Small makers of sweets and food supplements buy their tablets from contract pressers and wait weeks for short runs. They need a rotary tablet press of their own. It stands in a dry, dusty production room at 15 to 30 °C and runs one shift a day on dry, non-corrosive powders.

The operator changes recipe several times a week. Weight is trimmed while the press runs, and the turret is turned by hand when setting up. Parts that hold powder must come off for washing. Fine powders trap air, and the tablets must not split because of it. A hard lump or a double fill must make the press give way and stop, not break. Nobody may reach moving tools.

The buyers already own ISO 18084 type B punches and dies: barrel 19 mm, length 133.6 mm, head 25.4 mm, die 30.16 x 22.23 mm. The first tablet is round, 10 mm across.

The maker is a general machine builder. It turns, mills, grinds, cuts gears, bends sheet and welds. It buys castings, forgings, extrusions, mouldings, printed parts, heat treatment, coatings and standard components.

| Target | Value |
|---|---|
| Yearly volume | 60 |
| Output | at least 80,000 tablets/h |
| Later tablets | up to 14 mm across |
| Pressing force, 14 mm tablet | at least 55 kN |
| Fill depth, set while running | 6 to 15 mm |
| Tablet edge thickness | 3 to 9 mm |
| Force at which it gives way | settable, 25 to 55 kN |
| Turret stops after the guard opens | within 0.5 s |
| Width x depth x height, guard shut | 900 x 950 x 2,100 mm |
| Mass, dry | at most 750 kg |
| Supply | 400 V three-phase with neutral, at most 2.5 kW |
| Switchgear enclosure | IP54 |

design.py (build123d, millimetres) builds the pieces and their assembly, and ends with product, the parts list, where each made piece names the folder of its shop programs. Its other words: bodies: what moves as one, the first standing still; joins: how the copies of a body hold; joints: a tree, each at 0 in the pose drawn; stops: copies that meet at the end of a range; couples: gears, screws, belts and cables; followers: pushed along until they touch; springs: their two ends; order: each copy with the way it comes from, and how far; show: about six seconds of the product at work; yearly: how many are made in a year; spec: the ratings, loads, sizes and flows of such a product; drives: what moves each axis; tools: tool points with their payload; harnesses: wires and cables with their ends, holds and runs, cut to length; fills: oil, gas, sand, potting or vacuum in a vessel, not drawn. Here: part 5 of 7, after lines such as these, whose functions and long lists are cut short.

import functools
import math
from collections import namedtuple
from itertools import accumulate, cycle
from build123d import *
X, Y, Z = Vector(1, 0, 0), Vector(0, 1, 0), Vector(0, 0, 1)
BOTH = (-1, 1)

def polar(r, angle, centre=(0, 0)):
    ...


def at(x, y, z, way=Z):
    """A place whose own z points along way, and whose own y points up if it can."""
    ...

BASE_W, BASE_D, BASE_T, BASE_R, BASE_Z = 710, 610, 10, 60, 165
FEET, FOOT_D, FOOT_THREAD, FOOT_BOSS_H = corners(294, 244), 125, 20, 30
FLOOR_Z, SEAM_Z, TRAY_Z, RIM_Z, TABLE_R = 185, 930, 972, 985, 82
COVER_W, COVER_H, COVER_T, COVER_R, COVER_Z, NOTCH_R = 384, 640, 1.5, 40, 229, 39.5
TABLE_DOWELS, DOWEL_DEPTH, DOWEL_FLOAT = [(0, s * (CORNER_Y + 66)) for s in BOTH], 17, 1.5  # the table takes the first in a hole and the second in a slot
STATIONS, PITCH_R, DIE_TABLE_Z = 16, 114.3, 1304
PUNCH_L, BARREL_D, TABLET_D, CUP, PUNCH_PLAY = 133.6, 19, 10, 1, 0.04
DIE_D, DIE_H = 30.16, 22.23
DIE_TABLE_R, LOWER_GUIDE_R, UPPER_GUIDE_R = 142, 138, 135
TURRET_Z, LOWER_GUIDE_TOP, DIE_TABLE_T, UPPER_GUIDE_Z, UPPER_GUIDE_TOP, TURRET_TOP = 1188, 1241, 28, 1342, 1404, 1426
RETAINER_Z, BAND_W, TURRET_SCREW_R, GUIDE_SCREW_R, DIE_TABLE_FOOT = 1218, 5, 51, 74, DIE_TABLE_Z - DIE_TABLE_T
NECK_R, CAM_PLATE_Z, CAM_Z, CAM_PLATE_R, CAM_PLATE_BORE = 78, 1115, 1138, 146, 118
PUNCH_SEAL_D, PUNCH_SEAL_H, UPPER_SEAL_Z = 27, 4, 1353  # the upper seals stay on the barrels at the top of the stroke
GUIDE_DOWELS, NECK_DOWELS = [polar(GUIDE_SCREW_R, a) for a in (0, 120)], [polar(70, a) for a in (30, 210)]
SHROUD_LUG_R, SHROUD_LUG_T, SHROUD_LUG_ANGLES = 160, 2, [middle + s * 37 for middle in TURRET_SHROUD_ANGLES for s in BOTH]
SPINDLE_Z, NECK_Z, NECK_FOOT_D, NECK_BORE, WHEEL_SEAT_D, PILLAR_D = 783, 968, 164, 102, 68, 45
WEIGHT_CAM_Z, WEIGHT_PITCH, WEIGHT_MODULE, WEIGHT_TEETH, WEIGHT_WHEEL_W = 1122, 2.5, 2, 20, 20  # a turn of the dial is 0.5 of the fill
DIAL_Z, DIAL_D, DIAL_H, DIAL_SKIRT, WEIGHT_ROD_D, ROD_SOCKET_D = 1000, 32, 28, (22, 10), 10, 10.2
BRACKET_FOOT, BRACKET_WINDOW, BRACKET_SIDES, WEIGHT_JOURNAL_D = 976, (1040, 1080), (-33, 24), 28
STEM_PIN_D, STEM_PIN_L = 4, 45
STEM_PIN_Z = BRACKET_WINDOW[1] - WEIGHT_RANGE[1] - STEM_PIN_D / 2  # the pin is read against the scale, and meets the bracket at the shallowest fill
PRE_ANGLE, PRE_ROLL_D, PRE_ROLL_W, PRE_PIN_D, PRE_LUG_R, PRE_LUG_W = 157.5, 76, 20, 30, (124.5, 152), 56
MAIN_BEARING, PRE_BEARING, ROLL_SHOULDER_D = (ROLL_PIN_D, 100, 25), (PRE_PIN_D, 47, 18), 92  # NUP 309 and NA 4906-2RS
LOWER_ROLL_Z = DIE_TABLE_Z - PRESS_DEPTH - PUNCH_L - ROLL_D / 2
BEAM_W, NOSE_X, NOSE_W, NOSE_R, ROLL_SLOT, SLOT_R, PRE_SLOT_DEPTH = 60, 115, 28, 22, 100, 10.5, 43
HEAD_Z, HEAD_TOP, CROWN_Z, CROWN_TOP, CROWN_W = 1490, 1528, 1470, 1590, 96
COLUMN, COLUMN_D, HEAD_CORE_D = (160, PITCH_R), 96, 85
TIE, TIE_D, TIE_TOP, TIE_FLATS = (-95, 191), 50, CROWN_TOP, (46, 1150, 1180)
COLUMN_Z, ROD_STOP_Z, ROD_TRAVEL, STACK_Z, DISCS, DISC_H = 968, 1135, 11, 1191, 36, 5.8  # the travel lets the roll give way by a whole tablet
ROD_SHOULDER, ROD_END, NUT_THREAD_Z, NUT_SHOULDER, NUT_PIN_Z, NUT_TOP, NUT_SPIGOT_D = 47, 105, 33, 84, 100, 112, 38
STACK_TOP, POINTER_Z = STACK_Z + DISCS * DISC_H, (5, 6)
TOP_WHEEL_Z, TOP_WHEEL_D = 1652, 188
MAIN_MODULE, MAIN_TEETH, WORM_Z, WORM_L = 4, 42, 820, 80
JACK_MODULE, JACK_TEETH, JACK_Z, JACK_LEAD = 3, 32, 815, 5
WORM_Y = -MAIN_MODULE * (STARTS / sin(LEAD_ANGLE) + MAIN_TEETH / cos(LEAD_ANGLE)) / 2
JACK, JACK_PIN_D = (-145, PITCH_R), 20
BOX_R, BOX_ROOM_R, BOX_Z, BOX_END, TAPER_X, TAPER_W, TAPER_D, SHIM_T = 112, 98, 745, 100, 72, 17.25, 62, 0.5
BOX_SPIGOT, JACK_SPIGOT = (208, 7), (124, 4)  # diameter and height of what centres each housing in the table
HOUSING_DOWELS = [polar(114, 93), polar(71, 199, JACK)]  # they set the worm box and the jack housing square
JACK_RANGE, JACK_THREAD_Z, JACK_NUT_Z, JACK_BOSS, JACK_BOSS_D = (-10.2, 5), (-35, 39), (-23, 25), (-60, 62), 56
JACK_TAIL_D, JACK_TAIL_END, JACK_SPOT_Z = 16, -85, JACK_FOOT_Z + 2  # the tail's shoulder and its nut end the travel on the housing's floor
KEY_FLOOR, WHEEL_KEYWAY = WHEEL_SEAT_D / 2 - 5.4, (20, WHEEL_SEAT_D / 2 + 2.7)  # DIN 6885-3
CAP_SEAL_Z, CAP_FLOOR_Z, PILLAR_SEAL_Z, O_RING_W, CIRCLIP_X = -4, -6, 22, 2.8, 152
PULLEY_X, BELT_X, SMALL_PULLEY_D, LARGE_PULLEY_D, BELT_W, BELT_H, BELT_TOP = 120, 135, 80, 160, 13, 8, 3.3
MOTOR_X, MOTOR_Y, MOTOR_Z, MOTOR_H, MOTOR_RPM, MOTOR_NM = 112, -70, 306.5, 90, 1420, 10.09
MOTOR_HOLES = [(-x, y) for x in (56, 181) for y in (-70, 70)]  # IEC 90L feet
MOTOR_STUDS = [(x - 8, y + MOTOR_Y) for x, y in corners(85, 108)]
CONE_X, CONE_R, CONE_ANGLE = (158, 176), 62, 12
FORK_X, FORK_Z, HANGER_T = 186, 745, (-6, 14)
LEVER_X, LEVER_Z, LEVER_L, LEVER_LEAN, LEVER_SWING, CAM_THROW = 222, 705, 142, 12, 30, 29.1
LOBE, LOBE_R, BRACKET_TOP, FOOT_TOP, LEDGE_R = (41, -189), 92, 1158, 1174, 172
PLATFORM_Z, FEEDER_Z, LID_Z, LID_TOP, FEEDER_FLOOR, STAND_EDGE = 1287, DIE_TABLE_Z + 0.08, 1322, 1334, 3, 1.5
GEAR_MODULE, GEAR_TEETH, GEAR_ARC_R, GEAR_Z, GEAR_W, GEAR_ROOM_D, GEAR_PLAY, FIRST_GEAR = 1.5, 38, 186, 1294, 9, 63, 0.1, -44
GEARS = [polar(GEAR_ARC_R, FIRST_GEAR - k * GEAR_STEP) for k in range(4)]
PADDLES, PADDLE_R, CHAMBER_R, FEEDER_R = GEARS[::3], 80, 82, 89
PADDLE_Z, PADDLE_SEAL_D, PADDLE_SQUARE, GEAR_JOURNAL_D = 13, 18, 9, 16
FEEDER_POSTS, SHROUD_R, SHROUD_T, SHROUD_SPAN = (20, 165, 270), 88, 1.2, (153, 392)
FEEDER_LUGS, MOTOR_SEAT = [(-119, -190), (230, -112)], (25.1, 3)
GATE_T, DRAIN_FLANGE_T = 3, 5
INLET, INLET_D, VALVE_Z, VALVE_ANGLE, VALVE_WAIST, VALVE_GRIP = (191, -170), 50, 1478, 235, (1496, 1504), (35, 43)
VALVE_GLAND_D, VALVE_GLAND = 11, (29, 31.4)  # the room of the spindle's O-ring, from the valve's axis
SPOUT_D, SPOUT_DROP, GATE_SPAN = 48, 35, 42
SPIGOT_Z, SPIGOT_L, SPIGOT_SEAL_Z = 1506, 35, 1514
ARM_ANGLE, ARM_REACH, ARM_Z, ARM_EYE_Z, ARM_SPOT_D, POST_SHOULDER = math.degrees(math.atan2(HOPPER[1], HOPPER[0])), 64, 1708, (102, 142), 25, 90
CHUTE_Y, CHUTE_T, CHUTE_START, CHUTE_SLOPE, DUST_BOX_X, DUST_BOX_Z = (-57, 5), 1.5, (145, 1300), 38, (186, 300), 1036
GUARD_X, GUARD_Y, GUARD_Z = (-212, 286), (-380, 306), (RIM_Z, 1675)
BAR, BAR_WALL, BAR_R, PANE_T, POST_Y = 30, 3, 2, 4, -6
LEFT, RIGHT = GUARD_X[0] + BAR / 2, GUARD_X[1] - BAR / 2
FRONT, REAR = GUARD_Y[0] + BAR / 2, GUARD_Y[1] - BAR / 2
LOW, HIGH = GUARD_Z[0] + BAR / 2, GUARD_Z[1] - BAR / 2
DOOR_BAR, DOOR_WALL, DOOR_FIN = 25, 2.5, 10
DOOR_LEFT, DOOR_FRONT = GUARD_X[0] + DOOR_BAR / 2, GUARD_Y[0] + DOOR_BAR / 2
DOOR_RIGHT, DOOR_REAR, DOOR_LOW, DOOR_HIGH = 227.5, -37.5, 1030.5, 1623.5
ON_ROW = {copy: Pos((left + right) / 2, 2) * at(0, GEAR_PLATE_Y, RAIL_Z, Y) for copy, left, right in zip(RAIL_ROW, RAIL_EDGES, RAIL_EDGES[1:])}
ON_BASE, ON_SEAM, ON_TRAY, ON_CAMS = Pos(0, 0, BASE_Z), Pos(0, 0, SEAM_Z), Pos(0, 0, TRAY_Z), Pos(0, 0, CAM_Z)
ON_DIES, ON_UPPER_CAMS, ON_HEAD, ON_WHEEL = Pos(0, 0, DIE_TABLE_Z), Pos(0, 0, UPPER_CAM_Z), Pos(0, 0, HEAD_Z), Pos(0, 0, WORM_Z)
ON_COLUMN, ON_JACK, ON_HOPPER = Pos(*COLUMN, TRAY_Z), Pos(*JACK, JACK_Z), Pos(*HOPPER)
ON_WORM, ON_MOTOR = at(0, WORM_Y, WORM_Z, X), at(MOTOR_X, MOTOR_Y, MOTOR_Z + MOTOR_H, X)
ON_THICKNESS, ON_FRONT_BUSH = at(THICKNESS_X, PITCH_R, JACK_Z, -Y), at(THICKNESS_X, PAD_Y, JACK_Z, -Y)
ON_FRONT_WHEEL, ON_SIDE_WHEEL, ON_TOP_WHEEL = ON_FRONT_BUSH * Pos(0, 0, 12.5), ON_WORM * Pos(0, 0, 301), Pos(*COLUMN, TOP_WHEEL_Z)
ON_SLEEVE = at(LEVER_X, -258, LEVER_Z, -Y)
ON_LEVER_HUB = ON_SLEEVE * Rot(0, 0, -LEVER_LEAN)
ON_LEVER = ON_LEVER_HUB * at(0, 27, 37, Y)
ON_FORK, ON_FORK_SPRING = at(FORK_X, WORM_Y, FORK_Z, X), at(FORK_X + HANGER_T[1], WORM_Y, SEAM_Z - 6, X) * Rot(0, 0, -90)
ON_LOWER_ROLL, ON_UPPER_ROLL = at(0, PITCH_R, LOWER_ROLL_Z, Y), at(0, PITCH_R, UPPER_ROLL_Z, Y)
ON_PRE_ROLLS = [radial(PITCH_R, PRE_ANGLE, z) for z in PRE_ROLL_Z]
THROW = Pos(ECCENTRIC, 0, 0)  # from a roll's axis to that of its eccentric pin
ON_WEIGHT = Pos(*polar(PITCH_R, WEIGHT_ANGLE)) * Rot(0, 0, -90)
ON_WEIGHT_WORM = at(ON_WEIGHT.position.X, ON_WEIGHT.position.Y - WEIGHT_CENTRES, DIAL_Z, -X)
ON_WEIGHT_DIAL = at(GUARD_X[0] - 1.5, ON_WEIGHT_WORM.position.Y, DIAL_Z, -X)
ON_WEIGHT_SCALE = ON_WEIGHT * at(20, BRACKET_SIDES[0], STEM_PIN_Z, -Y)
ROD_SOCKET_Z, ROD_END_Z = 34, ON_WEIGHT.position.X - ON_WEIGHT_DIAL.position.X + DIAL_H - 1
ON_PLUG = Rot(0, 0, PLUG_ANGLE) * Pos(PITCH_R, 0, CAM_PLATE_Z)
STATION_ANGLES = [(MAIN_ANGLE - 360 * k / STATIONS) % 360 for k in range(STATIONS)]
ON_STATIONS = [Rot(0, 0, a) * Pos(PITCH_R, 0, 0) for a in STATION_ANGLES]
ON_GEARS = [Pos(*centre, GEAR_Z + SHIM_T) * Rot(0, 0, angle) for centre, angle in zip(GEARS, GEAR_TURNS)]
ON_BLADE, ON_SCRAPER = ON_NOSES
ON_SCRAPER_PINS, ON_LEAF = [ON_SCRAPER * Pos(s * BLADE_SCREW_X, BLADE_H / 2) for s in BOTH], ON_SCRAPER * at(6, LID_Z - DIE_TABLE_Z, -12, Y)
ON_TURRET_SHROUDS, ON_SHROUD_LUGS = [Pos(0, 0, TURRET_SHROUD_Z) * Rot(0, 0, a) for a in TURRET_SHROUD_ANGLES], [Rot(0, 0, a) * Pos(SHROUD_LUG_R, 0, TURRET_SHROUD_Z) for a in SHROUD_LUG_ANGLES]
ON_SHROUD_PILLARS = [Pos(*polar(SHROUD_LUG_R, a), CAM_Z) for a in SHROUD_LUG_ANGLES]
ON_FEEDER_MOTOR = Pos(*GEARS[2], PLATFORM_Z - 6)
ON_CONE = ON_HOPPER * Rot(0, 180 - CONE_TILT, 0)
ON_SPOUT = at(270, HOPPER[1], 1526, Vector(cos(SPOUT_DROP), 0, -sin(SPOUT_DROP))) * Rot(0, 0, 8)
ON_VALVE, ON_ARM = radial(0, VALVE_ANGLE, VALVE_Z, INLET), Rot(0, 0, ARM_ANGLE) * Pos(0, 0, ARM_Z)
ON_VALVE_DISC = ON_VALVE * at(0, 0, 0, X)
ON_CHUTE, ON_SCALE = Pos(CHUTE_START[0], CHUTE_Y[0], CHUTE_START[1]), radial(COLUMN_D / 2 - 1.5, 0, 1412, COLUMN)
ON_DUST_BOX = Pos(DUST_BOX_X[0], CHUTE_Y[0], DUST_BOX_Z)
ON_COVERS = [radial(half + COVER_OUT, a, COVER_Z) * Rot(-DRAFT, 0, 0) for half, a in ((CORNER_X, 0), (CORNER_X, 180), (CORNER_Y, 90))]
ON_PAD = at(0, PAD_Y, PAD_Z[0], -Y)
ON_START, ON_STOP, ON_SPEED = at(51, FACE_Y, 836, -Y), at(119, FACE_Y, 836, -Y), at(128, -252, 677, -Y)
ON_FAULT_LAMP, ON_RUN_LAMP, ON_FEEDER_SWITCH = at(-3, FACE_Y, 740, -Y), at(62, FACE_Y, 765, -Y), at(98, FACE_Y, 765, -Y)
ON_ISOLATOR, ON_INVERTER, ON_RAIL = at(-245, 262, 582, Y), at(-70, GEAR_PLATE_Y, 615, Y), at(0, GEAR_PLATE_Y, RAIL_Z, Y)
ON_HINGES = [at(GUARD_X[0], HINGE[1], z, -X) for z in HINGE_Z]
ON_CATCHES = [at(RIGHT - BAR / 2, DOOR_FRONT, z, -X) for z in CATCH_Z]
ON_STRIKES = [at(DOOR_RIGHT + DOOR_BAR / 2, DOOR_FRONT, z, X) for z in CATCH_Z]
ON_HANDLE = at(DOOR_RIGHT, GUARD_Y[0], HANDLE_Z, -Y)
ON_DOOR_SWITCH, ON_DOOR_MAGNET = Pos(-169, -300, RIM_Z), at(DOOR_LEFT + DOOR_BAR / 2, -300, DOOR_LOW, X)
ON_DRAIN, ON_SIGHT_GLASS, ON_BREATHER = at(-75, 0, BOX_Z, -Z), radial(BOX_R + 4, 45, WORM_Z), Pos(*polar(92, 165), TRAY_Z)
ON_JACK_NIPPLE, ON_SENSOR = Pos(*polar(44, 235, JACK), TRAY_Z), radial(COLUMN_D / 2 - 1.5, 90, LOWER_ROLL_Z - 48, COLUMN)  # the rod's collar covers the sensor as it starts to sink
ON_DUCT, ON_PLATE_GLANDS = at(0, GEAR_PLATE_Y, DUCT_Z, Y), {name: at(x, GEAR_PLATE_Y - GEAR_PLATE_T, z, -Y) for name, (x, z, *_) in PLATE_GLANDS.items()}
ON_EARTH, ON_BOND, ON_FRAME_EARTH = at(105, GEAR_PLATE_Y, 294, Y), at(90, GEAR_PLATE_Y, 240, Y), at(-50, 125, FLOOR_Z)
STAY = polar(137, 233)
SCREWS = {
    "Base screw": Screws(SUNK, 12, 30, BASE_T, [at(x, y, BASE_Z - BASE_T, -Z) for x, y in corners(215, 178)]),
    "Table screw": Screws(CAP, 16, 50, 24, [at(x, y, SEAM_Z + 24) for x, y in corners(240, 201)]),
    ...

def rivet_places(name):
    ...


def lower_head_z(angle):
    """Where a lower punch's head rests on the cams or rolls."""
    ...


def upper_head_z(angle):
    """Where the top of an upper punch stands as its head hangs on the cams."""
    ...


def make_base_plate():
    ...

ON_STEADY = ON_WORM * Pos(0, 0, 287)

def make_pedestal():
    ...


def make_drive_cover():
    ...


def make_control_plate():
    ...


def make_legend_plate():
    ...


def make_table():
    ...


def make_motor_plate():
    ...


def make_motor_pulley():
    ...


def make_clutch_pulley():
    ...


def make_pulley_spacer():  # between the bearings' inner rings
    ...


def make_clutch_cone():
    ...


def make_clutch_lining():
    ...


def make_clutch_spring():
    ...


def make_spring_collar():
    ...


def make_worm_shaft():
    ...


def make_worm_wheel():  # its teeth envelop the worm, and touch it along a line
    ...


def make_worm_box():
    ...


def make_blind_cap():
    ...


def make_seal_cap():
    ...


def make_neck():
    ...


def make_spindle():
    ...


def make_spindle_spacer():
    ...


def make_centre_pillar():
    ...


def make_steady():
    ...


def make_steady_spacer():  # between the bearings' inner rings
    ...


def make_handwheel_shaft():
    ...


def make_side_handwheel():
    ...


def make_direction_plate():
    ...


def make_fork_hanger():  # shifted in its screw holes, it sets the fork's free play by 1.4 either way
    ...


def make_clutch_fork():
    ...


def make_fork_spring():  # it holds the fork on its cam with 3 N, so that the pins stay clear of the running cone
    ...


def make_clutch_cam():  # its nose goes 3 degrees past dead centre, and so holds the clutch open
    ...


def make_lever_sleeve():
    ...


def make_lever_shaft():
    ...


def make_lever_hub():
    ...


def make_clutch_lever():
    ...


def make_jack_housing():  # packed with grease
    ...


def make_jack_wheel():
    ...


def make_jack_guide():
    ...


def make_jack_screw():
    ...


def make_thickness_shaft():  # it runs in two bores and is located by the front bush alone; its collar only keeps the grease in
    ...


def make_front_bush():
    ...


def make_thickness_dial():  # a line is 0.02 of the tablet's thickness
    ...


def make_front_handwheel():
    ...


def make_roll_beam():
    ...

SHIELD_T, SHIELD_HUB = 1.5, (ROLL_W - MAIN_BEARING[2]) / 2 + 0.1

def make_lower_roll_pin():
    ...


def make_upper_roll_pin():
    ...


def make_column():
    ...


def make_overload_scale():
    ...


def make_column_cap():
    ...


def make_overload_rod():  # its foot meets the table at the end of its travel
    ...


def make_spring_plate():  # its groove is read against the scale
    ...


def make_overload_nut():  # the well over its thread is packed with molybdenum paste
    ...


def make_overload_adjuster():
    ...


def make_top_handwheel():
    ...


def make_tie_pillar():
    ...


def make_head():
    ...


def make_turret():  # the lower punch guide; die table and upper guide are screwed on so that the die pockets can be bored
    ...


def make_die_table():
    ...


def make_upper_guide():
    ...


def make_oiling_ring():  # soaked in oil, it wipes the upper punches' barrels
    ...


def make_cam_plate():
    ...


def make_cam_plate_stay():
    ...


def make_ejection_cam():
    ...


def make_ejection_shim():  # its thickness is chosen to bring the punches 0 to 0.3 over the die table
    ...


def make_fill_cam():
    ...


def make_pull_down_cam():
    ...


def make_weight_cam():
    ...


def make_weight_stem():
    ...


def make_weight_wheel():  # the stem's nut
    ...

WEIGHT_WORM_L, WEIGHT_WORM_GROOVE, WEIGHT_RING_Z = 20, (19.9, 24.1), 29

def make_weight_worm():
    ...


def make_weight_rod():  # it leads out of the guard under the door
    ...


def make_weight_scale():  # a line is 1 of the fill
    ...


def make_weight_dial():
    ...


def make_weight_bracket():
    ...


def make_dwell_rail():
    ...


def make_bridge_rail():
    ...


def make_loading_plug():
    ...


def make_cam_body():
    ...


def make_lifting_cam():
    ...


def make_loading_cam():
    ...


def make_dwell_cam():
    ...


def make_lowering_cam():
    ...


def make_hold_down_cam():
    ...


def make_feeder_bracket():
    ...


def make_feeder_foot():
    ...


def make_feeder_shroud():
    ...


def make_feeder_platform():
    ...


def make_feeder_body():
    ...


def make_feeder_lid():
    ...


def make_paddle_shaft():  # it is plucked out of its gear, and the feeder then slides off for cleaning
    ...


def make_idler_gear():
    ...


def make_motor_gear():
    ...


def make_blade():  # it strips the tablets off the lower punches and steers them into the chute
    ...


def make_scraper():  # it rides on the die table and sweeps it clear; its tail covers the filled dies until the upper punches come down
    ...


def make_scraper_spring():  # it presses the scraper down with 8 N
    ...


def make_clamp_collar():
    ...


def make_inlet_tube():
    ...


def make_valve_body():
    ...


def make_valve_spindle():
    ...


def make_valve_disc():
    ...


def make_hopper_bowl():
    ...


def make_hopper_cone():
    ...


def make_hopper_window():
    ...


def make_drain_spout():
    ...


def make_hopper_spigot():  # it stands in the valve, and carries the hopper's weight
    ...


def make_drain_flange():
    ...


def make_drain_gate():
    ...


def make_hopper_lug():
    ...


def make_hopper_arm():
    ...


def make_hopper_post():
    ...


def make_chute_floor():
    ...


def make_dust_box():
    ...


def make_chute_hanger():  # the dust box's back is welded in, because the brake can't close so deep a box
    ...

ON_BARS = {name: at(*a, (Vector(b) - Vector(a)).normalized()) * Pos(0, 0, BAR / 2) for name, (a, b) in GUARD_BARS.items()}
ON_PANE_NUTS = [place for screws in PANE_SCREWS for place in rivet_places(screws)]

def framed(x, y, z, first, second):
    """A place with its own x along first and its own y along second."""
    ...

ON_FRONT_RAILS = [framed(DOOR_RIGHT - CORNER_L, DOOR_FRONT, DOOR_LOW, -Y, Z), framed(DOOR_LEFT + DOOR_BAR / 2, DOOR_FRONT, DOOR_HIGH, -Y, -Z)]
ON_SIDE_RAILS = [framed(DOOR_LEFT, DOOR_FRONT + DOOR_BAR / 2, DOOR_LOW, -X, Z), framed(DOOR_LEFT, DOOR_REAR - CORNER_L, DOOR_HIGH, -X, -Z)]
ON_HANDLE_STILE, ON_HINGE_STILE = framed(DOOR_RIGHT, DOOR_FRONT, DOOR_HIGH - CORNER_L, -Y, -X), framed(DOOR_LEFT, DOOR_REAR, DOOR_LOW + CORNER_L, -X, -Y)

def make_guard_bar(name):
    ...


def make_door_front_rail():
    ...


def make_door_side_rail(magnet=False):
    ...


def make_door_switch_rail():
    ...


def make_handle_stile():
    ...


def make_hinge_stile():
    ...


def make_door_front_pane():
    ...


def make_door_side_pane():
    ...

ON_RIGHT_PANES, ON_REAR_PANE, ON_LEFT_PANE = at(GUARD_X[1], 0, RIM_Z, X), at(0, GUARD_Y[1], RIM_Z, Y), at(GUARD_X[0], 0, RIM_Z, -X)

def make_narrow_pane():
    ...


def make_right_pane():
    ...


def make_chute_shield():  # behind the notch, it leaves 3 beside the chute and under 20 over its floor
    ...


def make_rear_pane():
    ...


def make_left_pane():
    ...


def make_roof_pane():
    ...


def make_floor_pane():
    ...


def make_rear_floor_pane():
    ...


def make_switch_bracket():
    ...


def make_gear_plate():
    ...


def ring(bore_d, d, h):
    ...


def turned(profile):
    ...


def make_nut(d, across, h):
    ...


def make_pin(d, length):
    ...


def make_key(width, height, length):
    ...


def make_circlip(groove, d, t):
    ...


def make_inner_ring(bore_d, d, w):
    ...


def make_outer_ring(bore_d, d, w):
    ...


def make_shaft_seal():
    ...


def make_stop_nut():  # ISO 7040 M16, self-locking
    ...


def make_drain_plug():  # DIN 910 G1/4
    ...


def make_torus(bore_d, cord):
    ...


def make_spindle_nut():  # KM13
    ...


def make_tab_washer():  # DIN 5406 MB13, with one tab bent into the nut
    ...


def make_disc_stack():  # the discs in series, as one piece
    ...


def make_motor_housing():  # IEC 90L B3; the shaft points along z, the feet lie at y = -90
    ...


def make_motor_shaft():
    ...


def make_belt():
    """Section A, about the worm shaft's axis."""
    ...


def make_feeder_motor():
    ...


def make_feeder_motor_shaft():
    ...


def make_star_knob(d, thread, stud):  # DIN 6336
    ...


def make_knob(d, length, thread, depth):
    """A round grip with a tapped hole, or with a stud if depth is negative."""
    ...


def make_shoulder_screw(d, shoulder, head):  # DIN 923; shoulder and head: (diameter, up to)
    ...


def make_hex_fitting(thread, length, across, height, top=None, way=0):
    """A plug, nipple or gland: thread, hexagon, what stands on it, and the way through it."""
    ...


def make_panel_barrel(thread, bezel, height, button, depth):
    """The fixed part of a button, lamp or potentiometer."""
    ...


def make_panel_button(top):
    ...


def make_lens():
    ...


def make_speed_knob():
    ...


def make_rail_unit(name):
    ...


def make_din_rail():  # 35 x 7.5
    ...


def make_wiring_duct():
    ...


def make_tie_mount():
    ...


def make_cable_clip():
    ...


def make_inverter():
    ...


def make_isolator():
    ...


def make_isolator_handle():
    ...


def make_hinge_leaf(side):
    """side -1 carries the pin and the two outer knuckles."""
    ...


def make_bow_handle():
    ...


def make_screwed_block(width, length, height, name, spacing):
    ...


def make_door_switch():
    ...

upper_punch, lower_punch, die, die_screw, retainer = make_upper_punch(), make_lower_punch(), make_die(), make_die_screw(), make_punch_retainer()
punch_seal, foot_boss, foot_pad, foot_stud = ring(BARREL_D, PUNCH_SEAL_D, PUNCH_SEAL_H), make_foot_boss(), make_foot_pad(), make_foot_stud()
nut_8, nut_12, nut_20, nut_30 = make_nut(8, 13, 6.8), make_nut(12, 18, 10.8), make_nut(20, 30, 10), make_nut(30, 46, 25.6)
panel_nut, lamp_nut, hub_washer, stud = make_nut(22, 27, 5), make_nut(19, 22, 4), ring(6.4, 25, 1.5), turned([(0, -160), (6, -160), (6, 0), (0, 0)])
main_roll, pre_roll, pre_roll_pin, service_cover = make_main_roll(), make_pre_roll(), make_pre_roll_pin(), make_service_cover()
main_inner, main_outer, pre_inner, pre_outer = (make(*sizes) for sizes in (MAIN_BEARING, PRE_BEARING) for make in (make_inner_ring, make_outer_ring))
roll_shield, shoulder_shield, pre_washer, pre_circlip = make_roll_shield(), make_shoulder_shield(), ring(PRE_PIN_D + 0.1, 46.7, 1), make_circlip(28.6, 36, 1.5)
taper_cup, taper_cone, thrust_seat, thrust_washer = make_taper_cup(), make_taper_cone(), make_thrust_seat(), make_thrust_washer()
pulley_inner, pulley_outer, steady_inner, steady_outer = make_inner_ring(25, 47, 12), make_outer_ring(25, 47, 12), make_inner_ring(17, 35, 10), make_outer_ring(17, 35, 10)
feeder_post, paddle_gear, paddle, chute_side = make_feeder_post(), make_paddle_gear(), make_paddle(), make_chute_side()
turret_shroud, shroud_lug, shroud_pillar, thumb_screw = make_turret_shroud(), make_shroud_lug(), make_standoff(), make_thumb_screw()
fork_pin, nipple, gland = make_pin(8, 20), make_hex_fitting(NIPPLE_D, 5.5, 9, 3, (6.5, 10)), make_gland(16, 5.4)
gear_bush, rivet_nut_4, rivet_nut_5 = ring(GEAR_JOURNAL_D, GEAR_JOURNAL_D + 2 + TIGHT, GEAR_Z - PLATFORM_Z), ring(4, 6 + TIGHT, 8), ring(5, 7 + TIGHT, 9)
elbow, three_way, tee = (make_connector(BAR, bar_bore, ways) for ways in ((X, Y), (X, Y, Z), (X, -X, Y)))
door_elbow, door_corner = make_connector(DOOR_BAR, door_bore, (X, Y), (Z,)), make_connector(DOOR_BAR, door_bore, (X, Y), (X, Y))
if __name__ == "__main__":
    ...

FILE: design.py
    front_rail, post_leaf, door_leaf, cover_knob = make_door_front_rail(), make_hinge_leaf(-1), make_hinge_leaf(1), make_knob(26, 40, 6, 13)
    catch, strike = make_screwed_block(24, 54, 13, "Catch screw", 21), make_screwed_block(16, 32, 3, "Strike screw", 10)
    lamp, lens, tie_mount, cable_clip = make_panel_barrel(19, 24, 3, 0, 30), make_lens(), make_tie_mount(), make_cable_clip()
    shim, cap_seal, sensor, sensor_nut = ring(50, TAPER_D - 0.2, SHIM_T), make_torus(58, 2), turned([(0, -55), (6, -55), (6, 15), (0, 15)]), make_nut(12, 18, 6)
    tapers = [at(s * (TAPER_X + TAPER_W), WORM_Y, WORM_Z, -s * X) for s in BOTH]
    thrusts = [Pos(*JACK, JACK_Z - 32), Pos(*COLUMN, STACK_TOP + 10)]
    pane_z, pane_out = (DOOR_LOW + DOOR_HIGH) / 2, DOOR_BAR / 2 - 3.6

    assembly = Compound(children=[
        ON_BASE * make_base_plate(),  # Base plate-1
        *[Pos(*c, BASE_Z - BASE_T - FOOT_BOSS_H) * foot_boss for c in FEET],  # Foot boss
        *[Pos(*c) * foot_pad for c in FEET],  # Foot pad
        *[Pos(*c) * foot_stud for c in FEET],  # Foot stud
        *[Pos(*c, BASE_Z - BASE_T - FOOT_BOSS_H - 10) * nut_20 for c in FEET],  # Foot nut
        ON_BASE * make_pedestal(),  # Pedestal-1
        ON_SEAM * make_table(),  # Table-1
        ON_COVERS[0] * make_drive_cover(),  # Drive cover-1
        *[place * service_cover for place in ON_COVERS[1:]],  # Service cover
        *[place * at(0, 0, -COVER_T, -Z) * cover_knob for place in SCREWS["Cover knob screw"].places],  # Cover knob
        ON_PAD * make_control_plate(),  # Control plate-1
        ON_PAD * make_legend_plate(),  # Legend plate-1

        *[Pos(*c, BASE_Z + 161) * stud for c in MOTOR_STUDS],  # Motor stud
        *[Pos(*c, z) * nut_12 for z in (FLOOR_Z, MOTOR_Z - 20.8, MOTOR_Z) for c in MOTOR_STUDS],  # Stud nut
        Pos(0, MOTOR_Y, MOTOR_Z) * make_motor_plate(),  # Motor plate-1
        ON_MOTOR * make_motor_housing(),  # Motor-1
        ON_MOTOR * make_motor_shaft(),  # Motor shaft-1
        *[Pos(MOTOR_X + x, MOTOR_Y + y, MOTOR_Z + 11) * nut_8 for x, y in MOTOR_HOLES],  # Motor nut
        ON_MOTOR * Rot(0, 0, 90) * make_motor_pulley(),  # Motor pulley-1
        ON_WORM * Pos(0, 0, BELT_X) * make_belt(),  # V-belt-1
        ON_WORM * Pos(0, 0, BELT_X) * make_clutch_pulley(),  # Clutch pulley-1
        *[ON_WORM * Pos(0, 0, x) * pulley_inner for x in (PULLEY_X, 140)],  # Pulley bearing inner
        *[ON_WORM * Pos(0, 0, x) * pulley_outer for x in (PULLEY_X, 140)],  # Pulley bearing outer
        ON_WORM * Pos(0, 0, 132) * make_pulley_spacer(),  # Pulley spacer-1
        ON_WORM * Pos(0, 0, CIRCLIP_X) * make_circlip(23.9, 31, 1.2),  # Pulley circlip-1
        ON_WORM * at(8.5, 0, 162, X) * make_key(8, 7, 32),  # Feather key-1
        ON_WORM * Pos(0, 0, CONE_X[0]) * make_clutch_cone(),  # Clutch cone-1
        ON_WORM * Pos(0, 0, CONE_X[0]) * make_clutch_lining(),  # Clutch lining-1
        ON_WORM * Pos(0, 0, 198) * make_clutch_spring(),  # Clutch spring-1
        ON_WORM * Pos(0, 0, 230) * make_spring_collar(),  # Spring collar-1
        ON_WORM * at(0, -20, 244, Y) * make_pin(6, 40),  # Collar pin-1
        ON_WORM * make_worm_shaft(),  # Worm shaft-1
        *[place * taper_cup for place in tapers],  # Worm bearing cup
        *[place * taper_cone for place in tapers],  # Worm bearing cone
        *[place * Pos(0, 0, -SHIM_T) * shim for place in tapers],  # Bearing shim
        *[ON_WORM * Pos(0, 0, s * (BOX_END + CAP_SEAL_Z)) * cap_seal for s in BOTH],  # Cap O-ring
        at(-BOX_END, WORM_Y, WORM_Z, -X) * make_blind_cap(),  # Blind cap-1
        at(BOX_END, WORM_Y, WORM_Z, X) * make_seal_cap(),  # Seal cap-1
        at(BOX_END + 9.5, WORM_Y, WORM_Z, -X) * make_shaft_seal(),  # Shaft seal-1
        ON_WHEEL * make_worm_box(),  # Worm box-1
        Pos(0, 0, SEAM_Z + BOX_SPIGOT[1] / 2) * make_torus(204, 2),  # Box O-ring-1
        ON_DRAIN * ring(13.5, 18, 1.5),  # Drain sealing ring-1
        ON_DRAIN * Pos(0, 0, 1.5) * make_drain_plug(),  # Drain plug-1
        ON_SIGHT_GLASS * make_hex_fitting(20.955, 10, 27, 8),  # Sight glass-1
        ON_BREATHER * make_hex_fitting(13.157, 12, 15, 6, (16, 16)),  # Breather-1
        ON_WHEEL * make_worm_wheel(),  # Worm wheel-1
        at(KEY_FLOOR, 0, WORM_Z - 14, X) * make_key(20, 8, 45),  # Wheel key-1
        Pos(0, 0, WORM_Z - 21.5) * make_tab_washer(),  # Tab washer-1
        Pos(0, 0, WORM_Z - 33.5) * make_spindle_nut(),  # Spindle nut-1
        Pos(0, 0, WORM_Z + 34) * make_spindle_spacer(),  # Spindle spacer-1
        ON_WHEEL * make_spindle(),  # Spindle-1
        ON_TRAY * make_neck(),  # Neck-1
        Pos(0, 0, NECK_Z) * make_inner_ring(70, 110, 20),  # Lower bearing inner-1
        Pos(0, 0, NECK_Z) * make_outer_ring(70, 110, 20),  # Lower bearing outer-1
        Pos(0, 0, CAM_PLATE_Z - 22) * make_inner_ring(80, 125, 22),  # Upper bearing inner-1
        Pos(0, 0, CAM_PLATE_Z - 22) * make_outer_ring(80, 125, 22),  # Upper bearing outer-1
        Pos(0, 0, BOX_Z) * make_centre_pillar(),  # Centre pillar-1
        Pos(0, 0, BOX_Z + PILLAR_SEAL_Z) * make_torus(32, 2),  # Pillar O-ring-1
        *[place * nut_30 for place in (at(0, 0, BOX_Z, -Z), Pos(*TIE, TIE_TOP))],  # Pillar nut
        Pos(0, 0, HEAD_TOP) * make_nut(36, 55, 31),  # Head nut-1

        ON_STEADY * make_steady(),  # Steady-1
        ON_WORM * Pos(0, 0, 280) * make_steady_spacer(),  # Steady spacer-1
        *[ON_WORM * Pos(0, 0, x) * steady_inner for x in (270, 291)],  # Steady bearing inner
        *[ON_WORM * Pos(0, 0, x) * steady_outer for x in (270, 291)],  # Steady bearing outer
        ON_SIDE_WHEEL * make_handwheel_shaft(),  # Handwheel shaft-1
        ON_SIDE_WHEEL * make_side_handwheel(),  # Side handwheel-1
        ON_SIDE_WHEEL * Pos(0, 0, 70) * make_direction_plate(),  # Direction plate-1
        *[place * Pos(0, 0, -1.5) * hub_washer for place in SCREWS["Hub screw"].places],  # Hub washer
        *[place * Pos(0, 0, -2) * ring(10.5, 20, 2) for place in SCREWS["Entry clamp screw"].places],  # Entry clamp washer
        *[Pos(*centre, SEAM_Z - 15) * make_pin(10, 30) for centre in TABLE_DOWELS],  # Table dowel
        *[Pos(*centre, SEAM_Z - 12) * make_pin(6, 20) for centre in HOUSING_DOWELS],  # Housing dowel
        *[Pos(*centre, CAM_PLATE_Z - 12) * make_pin(6, 20) for centre in NECK_DOWELS],  # Neck dowel
        ON_FORK * make_fork_hanger(),  # Fork hanger-1
        ON_FORK * make_clutch_fork(),  # Clutch fork-1
        ON_FORK_SPRING * make_fork_spring(),  # Fork spring-1
        at(FORK_X, WORM_Y - 60, FORK_Z, Y) * make_pin(8, 120),  # Fork pivot-1
        *[at(FORK_X, WORM_Y + s * 20, WORM_Z, s * Y) * fork_pin for s in BOTH],  # Fork pin
        ON_SLEEVE * make_lever_sleeve(),  # Lever sleeve-1
        ON_SLEEVE * Pos(0, -22.5, 0) * make_pin(6, 18),  # Lever stop pin-1
        ON_LEVER_HUB * make_lever_shaft(),  # Lever shaft-1
        ON_LEVER_HUB * Pos(0, 0, -155) * make_clutch_cam(),  # Clutch cam-1
        ON_LEVER_HUB * at(0, -16, -145, Y) * make_pin(5, 32),  # Cam pin-1
        ON_LEVER_HUB * make_lever_hub(),  # Lever hub-1
        ON_LEVER * make_clutch_lever(),  # Clutch lever-1
        ON_LEVER * make_nut(12, 18, 6),  # Lever nut-1
        ON_LEVER * Pos(0, 0, LEVER_L) * make_knob(23, 70, 10, 24),  # Lever grip-1

        ON_JACK * make_jack_housing(),  # Jack housing-1
        *[place * thrust_seat for place in thrusts],  # Thrust bearing seat
        *[place * thrust_washer for place in thrusts],  # Thrust bearing washer
        ON_JACK * Rot(0, 0, 180 / JACK_TEETH) * make_jack_wheel(),  # Jack wheel-1
        Pos(*JACK, SEAM_Z) * make_jack_guide(),  # Jack guide-1
        ON_JACK * make_jack_screw(),  # Jack screw-1
        at(*JACK, JACK_SPOT_Z - JACK_RANGE[1], -Z) * make_stop_nut(),  # Jack stop nut-1
        ON_THICKNESS * make_thickness_shaft(),  # Thickness shaft-1
        ON_FRONT_BUSH * make_front_bush(),  # Front bush-1
        ON_FRONT_WHEEL * make_front_handwheel(),  # Front handwheel-1
        ON_FRONT_WHEEL * make_thickness_dial(),  # Thickness dial-1
        Pos(0, PITCH_R, LOWER_ROLL_Z) * make_roll_beam(),  # Roll beam-1
        at(JACK[0], PITCH_R - BEAM_W / 2, LOWER_ROLL_Z, Y) * make_pin(JACK_PIN_D, BEAM_W),  # Jack pin-1
        *[place * main_roll for place in (ON_LOWER_ROLL, ON_UPPER_ROLL)],  # Main roll
        *[place * Pos(0, 0, -MAIN_BEARING[2] / 2) * main_inner for place in (ON_LOWER_ROLL, ON_UPPER_ROLL)],  # Main roll bearing inner
        *[place * Pos(0, 0, -MAIN_BEARING[2] / 2) * main_outer for place in (ON_LOWER_ROLL, ON_UPPER_ROLL)],  # Main roll bearing outer
        *[place * at(0, 0, MAIN_BEARING[2] / 2 + SHIELD_HUB, -Z) * roll_shield for place in (ON_LOWER_ROLL, ON_UPPER_ROLL)],  # Roll shield
        *[place * Pos(0, 0, -MAIN_BEARING[2] / 2 - SHIELD_HUB) * shoulder_shield for place in (ON_LOWER_ROLL, ON_UPPER_ROLL)],  # Shoulder shield
        ON_LOWER_ROLL * make_lower_roll_pin(),  # Lower roll pin-1
        ON_LOWER_ROLL * Pos(0, 0, -BEAM_W / 2 - 1.75) * make_circlip(42.5, 52, 1.75),  # Roll pin circlip-1
        ON_UPPER_ROLL * THROW * make_upper_roll_pin(),  # Upper roll pin-1
        *[place * pre_roll for place in ON_PRE_ROLLS],  # Pre roll
        *[place * Pos(0, 0, -PRE_BEARING[2] / 2) * pre_inner for place in ON_PRE_ROLLS],  # Pre roll bearing inner
        *[place * Pos(0, 0, -PRE_BEARING[2] / 2) * pre_outer for place in ON_PRE_ROLLS],  # Pre roll bearing outer
        *[place * at(0, 0, s * PRE_BEARING[2] / 2, s * Z) * pre_washer for place in ON_PRE_ROLLS for s in BOTH],  # Pre roll washer
        *[place * THROW * pre_roll_pin for place in ON_PRE_ROLLS],  # Pre roll pin
        *[place * Pos(0, 0, -PRE_ROLL_W / 2 - 1.7) * pre_circlip for place in ON_PRE_ROLLS],  # Pre roll circlip
        *[place * nipple for place in (ON_LOWER_ROLL * Pos(0, 0, BEAM_W / 2 + 5), ON_UPPER_ROLL * THROW * Pos(0, 0, CROWN_W / 2 + 24), *[p * THROW * Pos(0, 0, 48) for p in ON_PRE_ROLLS], ON_JACK_NIPPLE)],  # Grease nipple

        ON_COLUMN * make_column(),  # Column-1
        ON_SCALE * make_overload_scale(),  # Overload scale-1
        Pos(*COLUMN, ROD_STOP_Z) * make_overload_rod(),  # Overload rod-1
        ON_SENSOR * Pos(0, 0, 40) * sensor,  # Overload sensor-1
        ON_SENSOR * sensor_nut,  # Sensor nut-1
        Pos(*COLUMN, STACK_Z) * make_disc_stack(),  # Disc spring stack-1
        Pos(*COLUMN, STACK_TOP) * make_spring_plate(),  # Spring plate-1
        Pos(*COLUMN, STACK_TOP + 23) * make_overload_nut(),  # Overload nut-1
        Pos(*COLUMN, STACK_TOP + 23) * at(0, -25, NUT_PIN_Z, Y) * make_pin(8, 50),  # Overload pin-1
        Pos(*COLUMN, STACK_TOP + 23) * make_overload_adjuster(),  # Overload adjuster-1
        Pos(*COLUMN, CROWN_TOP) * make_column_cap(),  # Column cap-1
        ON_TOP_WHEEL * make_top_handwheel(),  # Top handwheel-1
        ON_TOP_WHEEL * Pos(TOP_WHEEL_D / 2 - 16, 0, 52) * make_knob(18, 9, 6, -9),  # Handwheel knob-1
        Pos(*TIE, TRAY_Z) * make_tie_pillar(),  # Tie pillar-1
        ON_HEAD * make_head(),  # Head-1

        ON_DIES * make_turret(),  # Turret-1
        ON_DIES * make_die_table(),  # Die table-1
        ON_DIES * make_upper_guide(),  # Upper guide-1
        *[Pos(*centre, DIE_TABLE_Z - DIE_TABLE_T / 2 - 30) * make_pin(8, 60) for centre in GUIDE_DOWELS],  # Guide dowel
        Pos(TURRET_SCREW_R, 0, TURRET_Z - 18) * make_pin(10, 36),  # Turret dowel-1
        *[place * Pos(0, 0, DIE_TABLE_Z - DIE_H) * die for place in ON_STATIONS],  # Die
        *[place * at(DIE_D / 2 - 2, 0, DIE_TABLE_Z - DIE_H / 2, X) * die_screw for place in ON_STATIONS],  # Die lock screw
        *[place * at(0, 0, upper_head_z(a), -Z) * upper_punch for place, a in zip(ON_STATIONS, STATION_ANGLES)],  # Upper punch
        *[place * Pos(0, 0, lower_head_z(a)) * lower_punch for place, a in zip(ON_STATIONS, STATION_ANGLES)],  # Lower punch
        *[place * Pos(0, 0, LOWER_GUIDE_TOP - PUNCH_SEAL_H) * punch_seal for place in ON_STATIONS],  # Punch seal
        *[place * Pos(0, 0, UPPER_SEAL_Z) * punch_seal for place in ON_STATIONS],  # Upper punch seal
        *[place * at(BARREL_D / 2, 0, RETAINER_Z, X) * retainer for place in ON_STATIONS],  # Punch retainer
        Pos(0, 0, RETAINER_Z) * make_torus(2 * LOWER_GUIDE_R - 9.6, 4.5),  # Retainer band-1
        Pos(0, 0, UPPER_GUIDE_TOP) * make_oiling_ring(),  # Oiling ring-1
        *[place * turret_shroud for place in ON_TURRET_SHROUDS],  # Turret shroud
        *[place * shroud_lug for place in ON_SHROUD_LUGS],  # Shroud lug
        *[place * shroud_pillar for place in ON_SHROUD_PILLARS],  # Shroud pillar
        *[place * Pos(0, 0, SHROUD_LUG_T) * thumb_screw for place in ON_SHROUD_LUGS],  # Thumb screw

        ON_CAMS * make_cam_plate(),  # Cam plate-1
        Pos(*STAY, TRAY_Z) * make_cam_plate_stay(),  # Cam plate stay-1
        ON_CAMS * make_ejection_cam(),  # Ejection cam-1
        ON_CAMS * make_ejection_shim(),  # Ejection shim-1
        ON_CAMS * make_fill_cam(),  # Fill cam-1
        ON_CAMS * make_pull_down_cam(),  # Pull-down cam-1
        ON_CAMS * make_weight_cam(),  # Weight cam-1
        ON_WEIGHT * Pos(0, 0, WEIGHT_CAM_Z) * make_weight_stem(),  # Weight stem-1
        ON_WEIGHT * at(0, BRACKET_SIDES[0] + 1, STEM_PIN_Z, Y) * make_pin(STEM_PIN_D, STEM_PIN_L),  # Weight pointer-1
        ON_WEIGHT * Pos(0, 0, DIAL_Z) * Rot(0, 0, 180 / WEIGHT_TEETH) * make_weight_wheel(),  # Weight wheel-1
        ON_WEIGHT_WORM * make_weight_worm(),  # Weight worm-1
        ON_WEIGHT_WORM * Pos(0, 0, WEIGHT_RING_Z) * make_torus(24, 2),  # Weight O-ring-1
        ON_WEIGHT_WORM * Pos(0, 0, ROD_SOCKET_Z) * make_weight_rod(),  # Weight rod-1
        ON_WEIGHT_DIAL * make_weight_dial(),  # Weight dial-1
        ON_WEIGHT_SCALE * make_weight_scale(),  # Weight scale-1
        ON_WEIGHT * Pos(0, 0, DIAL_Z) * make_weight_bracket(),  # Weight bracket-1
        ON_CAMS * make_dwell_rail(),  # Dwell rail-1
        ON_CAMS * make_bridge_rail(),  # Bridge rail-1
        ON_PLUG * make_loading_plug(),  # Loading plug-1
        ON_UPPER_CAMS * make_cam_body(),  # Cam body-1
        ON_UPPER_CAMS * make_lifting_cam(),  # Lifting cam-1
        ON_UPPER_CAMS * make_loading_cam(),  # Loading cam-1
        ON_UPPER_CAMS * make_dwell_cam(),  # Dwell cam-1
        ON_UPPER_CAMS * make_lowering_cam(),  # Lowering cam-1
        ON_HEAD * make_hold_down_cam(),  # Hold-down cam-1

        Pos(*LOBE, CAM_Z) * make_feeder_bracket(),  # Feeder bracket-1
        Pos(*LOBE, BRACKET_TOP) * make_feeder_foot(),  # Feeder foot-1
        *[Pos(*polar(79, a, LOBE), FOOT_TOP) * Rot(0, 0, a) * feeder_post for a in FEEDER_POSTS],  # Feeder post
        *[Pos(*polar(79, a, LOBE), FOOT_TOP) * ring(9, 15, SHIM_T) for a in FEEDER_POSTS],  # Post shim
        Pos(*LOBE, FOOT_TOP) * make_feeder_shroud(),  # Feeder shroud-1
        Pos(*LOBE, FEEDER_Z) * make_feeder_platform(),  # Feeder platform-1
        ON_FEEDER_MOTOR * make_feeder_motor(),  # Feeder motor-1
        ON_GEARS[2] * Pos(0, 0, PLATFORM_Z - 6 - GEAR_Z - SHIM_T) * make_feeder_motor_shaft(),  # Feeder motor shaft-1
        ON_GEARS[2] * make_motor_gear(),  # Motor gear-1
        *[Pos(*GEARS[k], PLATFORM_Z) * gear_bush for k in (0, 1, 3)],  # Gear bush
        *[Pos(*GEARS[k], GEAR_Z) * ring(GEAR_JOURNAL_D + 0.2, 26, SHIM_T) for k in (0, 1, 3)],  # Gear washer
        Pos(*GEARS[2], GEAR_Z) * ring(8.2, 26, SHIM_T),  # Motor gear washer-1
        ON_GEARS[1] * make_idler_gear(),  # Idler gear-1
        *[place * paddle_gear for place in ON_GEARS[::3]],  # Paddle gear
        *[place * make_paddle_shaft() for place in ON_GEARS[::3]],  # Paddle shaft
        *[Pos(*centre, FEEDER_Z) * ring(12, PADDLE_SEAL_D, FEEDER_FLOOR) for centre in PADDLES],  # Paddle seal
        *[place * Pos(0, 0, PADDLE_Z) * paddle for place in ON_GEARS[::3]],  # Paddle
        Pos(*LOBE, FEEDER_Z) * make_feeder_body(),  # Feeder body-1
        Pos(*LOBE, LID_Z) * make_feeder_lid(),  # Feeder lid-1
        ON_BLADE * make_blade(),  # Blade-1
        ON_SCRAPER * make_scraper(),  # Scraper-1
        *[place * make_shoulder_screw(4, (5.5, 4), (8.5, 6.4)) for place in ON_SCRAPER_PINS],  # Scraper pin
        ON_LEAF * make_scraper_spring(),  # Scraper spring-1
        Pos(*FEEDER_LUGS[0], PLATFORM_Z - 20) * make_clamp_collar(),  # Clamp collar-1
        at(*FEEDER_LUGS[0], PLATFORM_Z - 20, -Z) * make_star_knob(32, 8, 50),  # Feeder knob-1

        Pos(*INLET, LID_Z + 2) * make_inlet_tube(),  # Inlet tube-1
        Pos(*INLET, VALVE_Z) * Rot(0, 0, VALVE_ANGLE) * make_valve_body(),  # Valve body-1
        ON_VALVE * make_valve_spindle(),  # Valve spindle-1
        ON_VALVE_DISC * make_valve_disc(),  # Valve disc-1

        ON_VALVE * Pos(0, 0, sum(VALVE_GLAND) / 2) * make_torus(7.65, 1.78),  # Valve O-ring-1
        ON_HOPPER * make_hopper_bowl(),  # Hopper bowl-1
        ON_CONE * make_hopper_cone(),  # Hopper cone-1
        Pos(*INLET, SPIGOT_Z) * make_hopper_spigot(),  # Hopper spigot-1
        Pos(*INLET, SPIGOT_SEAL_Z) * make_torus(47, 2),  # Hopper O-ring-1
        ON_CONE * make_hopper_window(),  # Hopper window-1
        ON_SPOUT * make_drain_spout(),  # Drain spout-1
        ON_SPOUT * Pos(0, 0, GATE_T - DRAIN_FLANGE_T) * make_drain_flange(),  # Drain flange-1
        ON_SPOUT * Pos(0, 0, GATE_T) * make_drain_gate(),  # Drain gate-1
        ON_SPOUT * Pos(-GATE_SPAN, 0, GATE_T) * make_shoulder_screw(5, (6, GATE_T + 0.1), (12, 8)),  # Gate pivot-1
        ON_SPOUT * Pos(GATE_SPAN, 0, 2 * GATE_T) * make_knob(18, 14, 5, -10),  # Gate knob-1
        ON_ARM * Pos(ARM_REACH, 0, 82) * make_hopper_lug(),  # Hopper lug-1
        ON_ARM * make_hopper_arm(),  # Hopper arm-1
        ON_ARM * at(-30, 0, 27, -X) * make_star_knob(25, 6, 20),  # Arm knob-1
        Pos(0, 0, HEAD_TOP + 38) * make_hopper_post(),  # Hopper post-1
        *[Pos(0, y) * ON_CHUTE * chute_side for y in (0, CHUTE_Y[1] - CHUTE_Y[0] + CHUTE_T)],  # Chute side
        ON_CHUTE * Rot(0, CHUTE_SLOPE, 0) * make_chute_floor(),  # Chute floor-1
        ON_DUST_BOX * make_dust_box(),  # Dust box-1
        ON_DUST_BOX * make_chute_hanger(),  # Chute hanger-1

        ON_BARS["Front sill"] * make_guard_bar("Front sill"),  # Front sill-1
        ON_BARS["Front header"] * make_guard_bar("Front header"),  # Front header-1
        ON_BARS["Rear sill"] * make_guard_bar("Rear sill"),  # Rear sill-1
        ON_BARS["Rear header"] * make_guard_bar("Rear header"),  # Rear header-1
        ON_BARS["Right sill"] * make_guard_bar("Right sill"),  # Right sill-1
        ON_BARS["Right header"] * make_guard_bar("Right header"),  # Right header-1
        ON_BARS["Door sill"] * make_guard_bar("Door sill"),  # Door sill-1
        ON_BARS["Door header"] * make_guard_bar("Door header"),  # Door header-1
        ON_BARS["Left sill"] * make_guard_bar("Left sill"),  # Left sill-1
        ON_BARS["Left header"] * make_guard_bar("Left header"),  # Left header-1
        ON_BARS["Catch post"] * make_guard_bar("Catch post"),  # Catch post-1
        ON_BARS["Hinge post"] * make_guard_bar("Hinge post"),  # Hinge post-1
        *[framed(x, y, z, a, b) * elbow for z in (LOW, HIGH) for x, y, a, b in ((LEFT, FRONT, X, Y), (LEFT, REAR, X, -Y), (RIGHT, REAR, -X, -Y))],  # Guard elbow
        *[framed(RIGHT, FRONT, z, a, b) * three_way for z, a, b in ((LOW, Y, -X), (HIGH, -X, Y))],  # Guard corner
        *[framed(LEFT, POST_Y, z, Y, way) * tee for z, way in ((LOW, Z), (HIGH, -Z))],  # Guard tee
        ON_RIGHT_PANES * make_narrow_pane(),  # Narrow pane-1
        ON_RIGHT_PANES * make_right_pane(),  # Right pane-1
        ON_RIGHT_PANES * Pos(0, 0, -PANE_T) * make_chute_shield(),  # Chute shield-1
        ON_REAR_PANE * make_rear_pane(),  # Rear pane-1
        ON_LEFT_PANE * make_left_pane(),  # Left pane-1
        Pos(0, 0, GUARD_Z[1]) * make_roof_pane(),  # Roof pane-1
        Pos(0, 0, RIM_Z) * make_floor_pane(),  # Floor pane-1
        Pos(0, 0, RIM_Z) * make_rear_floor_pane(),  # Rear floor pane-1
        *[place * front_rail for place in ON_FRONT_RAILS],  # Door front rail
        ON_SIDE_RAILS[0] * make_door_switch_rail(),  # Door switch rail-1
        ON_SIDE_RAILS[1] * make_door_side_rail(),  # Door side rail-1
        ON_HANDLE_STILE * make_handle_stile(),  # Handle stile-1
        ON_HINGE_STILE * make_hinge_stile(),  # Hinge stile-1
        *[framed(DOOR_LEFT, DOOR_FRONT, z, a, b) * door_elbow for z, a, b in ((DOOR_LOW, X, Y), (DOOR_HIGH, Y, X))],  # Door elbow
        *[framed(x, y, z, a, b) * door_corner for z, b in ((DOOR_LOW, Z), (DOOR_HIGH, -Z)) for x, y, a in ((DOOR_RIGHT, DOOR_FRONT, -X), (DOOR_LEFT, DOOR_REAR, -Y))],  # Door corner
        at(DOOR_LEFT, DOOR_FRONT - pane_out, pane_z, -Y) * make_door_front_pane(),  # Door front pane-1
        at(DOOR_LEFT - pane_out, DOOR_FRONT, pane_z, X) * make_door_side_pane(),  # Door side pane-1
        *[place * post_leaf for place in ON_HINGES],  # Hinge post leaf
        *[place * door_leaf for place in ON_HINGES],  # Hinge door leaf
        *[place * rivet_nut_5 for place in ON_PANE_NUTS],  # Pane rivet nut
        *[place * rivet_nut_5 for place in rivet_places("Post hinge screw")],  # Post rivet nut
        *[place * rivet_nut_5 for place in rivet_places("Door hinge screw")],  # Stile rivet nut
        *[place * rivet_nut_4 for place in rivet_places("Catch screw")],  # Catch rivet nut
        *[place * rivet_nut_4 for place in rivet_places("Door magnet screw")],  # Magnet rivet nut
        *[place * rivet_nut_4 for place in rivet_places("Strike screw")],  # Strike rivet nut
        *[place * rivet_nut_4 for place in rivet_places("Switch bracket screw")],  # Bracket rivet nut
        ON_HANDLE * make_bow_handle(),  # Bow handle-1
        *[place * catch for place in ON_CATCHES],  # Magnetic catch
        *[place * strike for place in ON_STRIKES],  # Strike plate
        ON_DOOR_SWITCH * make_switch_bracket(),  # Switch bracket-1
        ON_DOOR_SWITCH * make_door_switch(),  # Door switch-1
        ON_DOOR_MAGNET * Rot(0, 0, 90) * make_screwed_block(27, 50, 22, "Door magnet screw", 15),  # Door magnet-1

        ON_START * make_panel_barrel(22, 34, 11, 27, 48),  # Start button body-1
        ON_START * make_panel_button([(3, 5), (13.5, 5), (13.5, 12, 1), (0, 12)]),  # Start button-1
        ON_STOP * make_panel_barrel(22, 30, 11, 18, 48),  # Stop button body-1
        ON_STOP * make_panel_button([(3, 6), (9, 6), (9, 18), (20, 20), (20, 29, 5), (0, 31)]),  # Stop button-1
        ON_SPEED * make_panel_barrel(22, 30, 8, 8, 40),  # Speed potentiometer-1
        ON_SPEED * make_speed_knob(),  # Speed knob-1
        *[place * at(0, 0, -t, -Z) * panel_nut for place, t in ((ON_START, 4.5), (ON_STOP, 4.5), (ON_SPEED, 6))],  # Panel nut
        ON_FEEDER_SWITCH * make_panel_barrel(19, 24, 6, 14, 34),  # Feeder switch body-1
        ON_FEEDER_SWITCH * make_panel_button([(3, 4), (7, 4), (7, 8, 1), (0, 8)]),  # Feeder switch button-1
        ON_FAULT_LAMP * lamp,  # Fault lamp-1
        ON_FAULT_LAMP * Pos(0, 0, 3) * lens,  # Fault lens-1
        ON_RUN_LAMP * lamp,  # Run lamp-1
        ON_RUN_LAMP * Pos(0, 0, 3) * lens,  # Run lens-1
        *[place * at(0, 0, -4.5, -Z) * lamp_nut for place in (ON_FAULT_LAMP, ON_RUN_LAMP, ON_FEEDER_SWITCH)],  # Lamp nut
        ON_ISOLATOR * make_isolator(),  # Isolator-1
        ON_ISOLATOR * Pos(0, 0, 120) * make_isolator_handle(),  # Isolator handle-1
        ON_RAIL * make_gear_plate(),  # Gear plate-1
        ON_RAIL * make_din_rail(),  # DIN rail-1
        ON_INVERTER * make_inverter(),  # Inverter-1
        ON_ROW["Breaker-1"] * make_rail_unit("Breaker"),  # Breaker-1
        ON_ROW["Phase terminals-1"] * make_rail_unit("Phase terminals"),  # Phase terminals-1
        ON_ROW["Run relay-1"] * make_rail_unit("Run relay"),  # Run relay-1
        ON_ROW["Feeder controller-1"] * make_rail_unit("Feeder controller"),  # Feeder controller-1
        ON_ROW["Power supply-1"] * make_rail_unit("Power supply"),  # Power supply-1
        ON_ROW["Safety relay-1"] * make_rail_unit("Safety relay"),  # Safety relay-1
        ON_ROW["Mains terminals-1"] * make_rail_unit("Mains terminals"),  # Mains terminals-1
        ON_ROW["Control terminals-1"] * make_rail_unit("Control terminals"),  # Control terminals-1
        *[place * ring(6.4, 11, 0.7) for place in (ON_EARTH, ON_FRAME_EARTH, ON_BOND)],  # Earth lock washer
        *[place * Pos(0, 0, 1.5) * make_nut(6, 10, 5.2) for place in (ON_EARTH, ON_BOND)],  # Earth nut
        ON_DUCT * make_wiring_duct(),  # Wiring duct-1
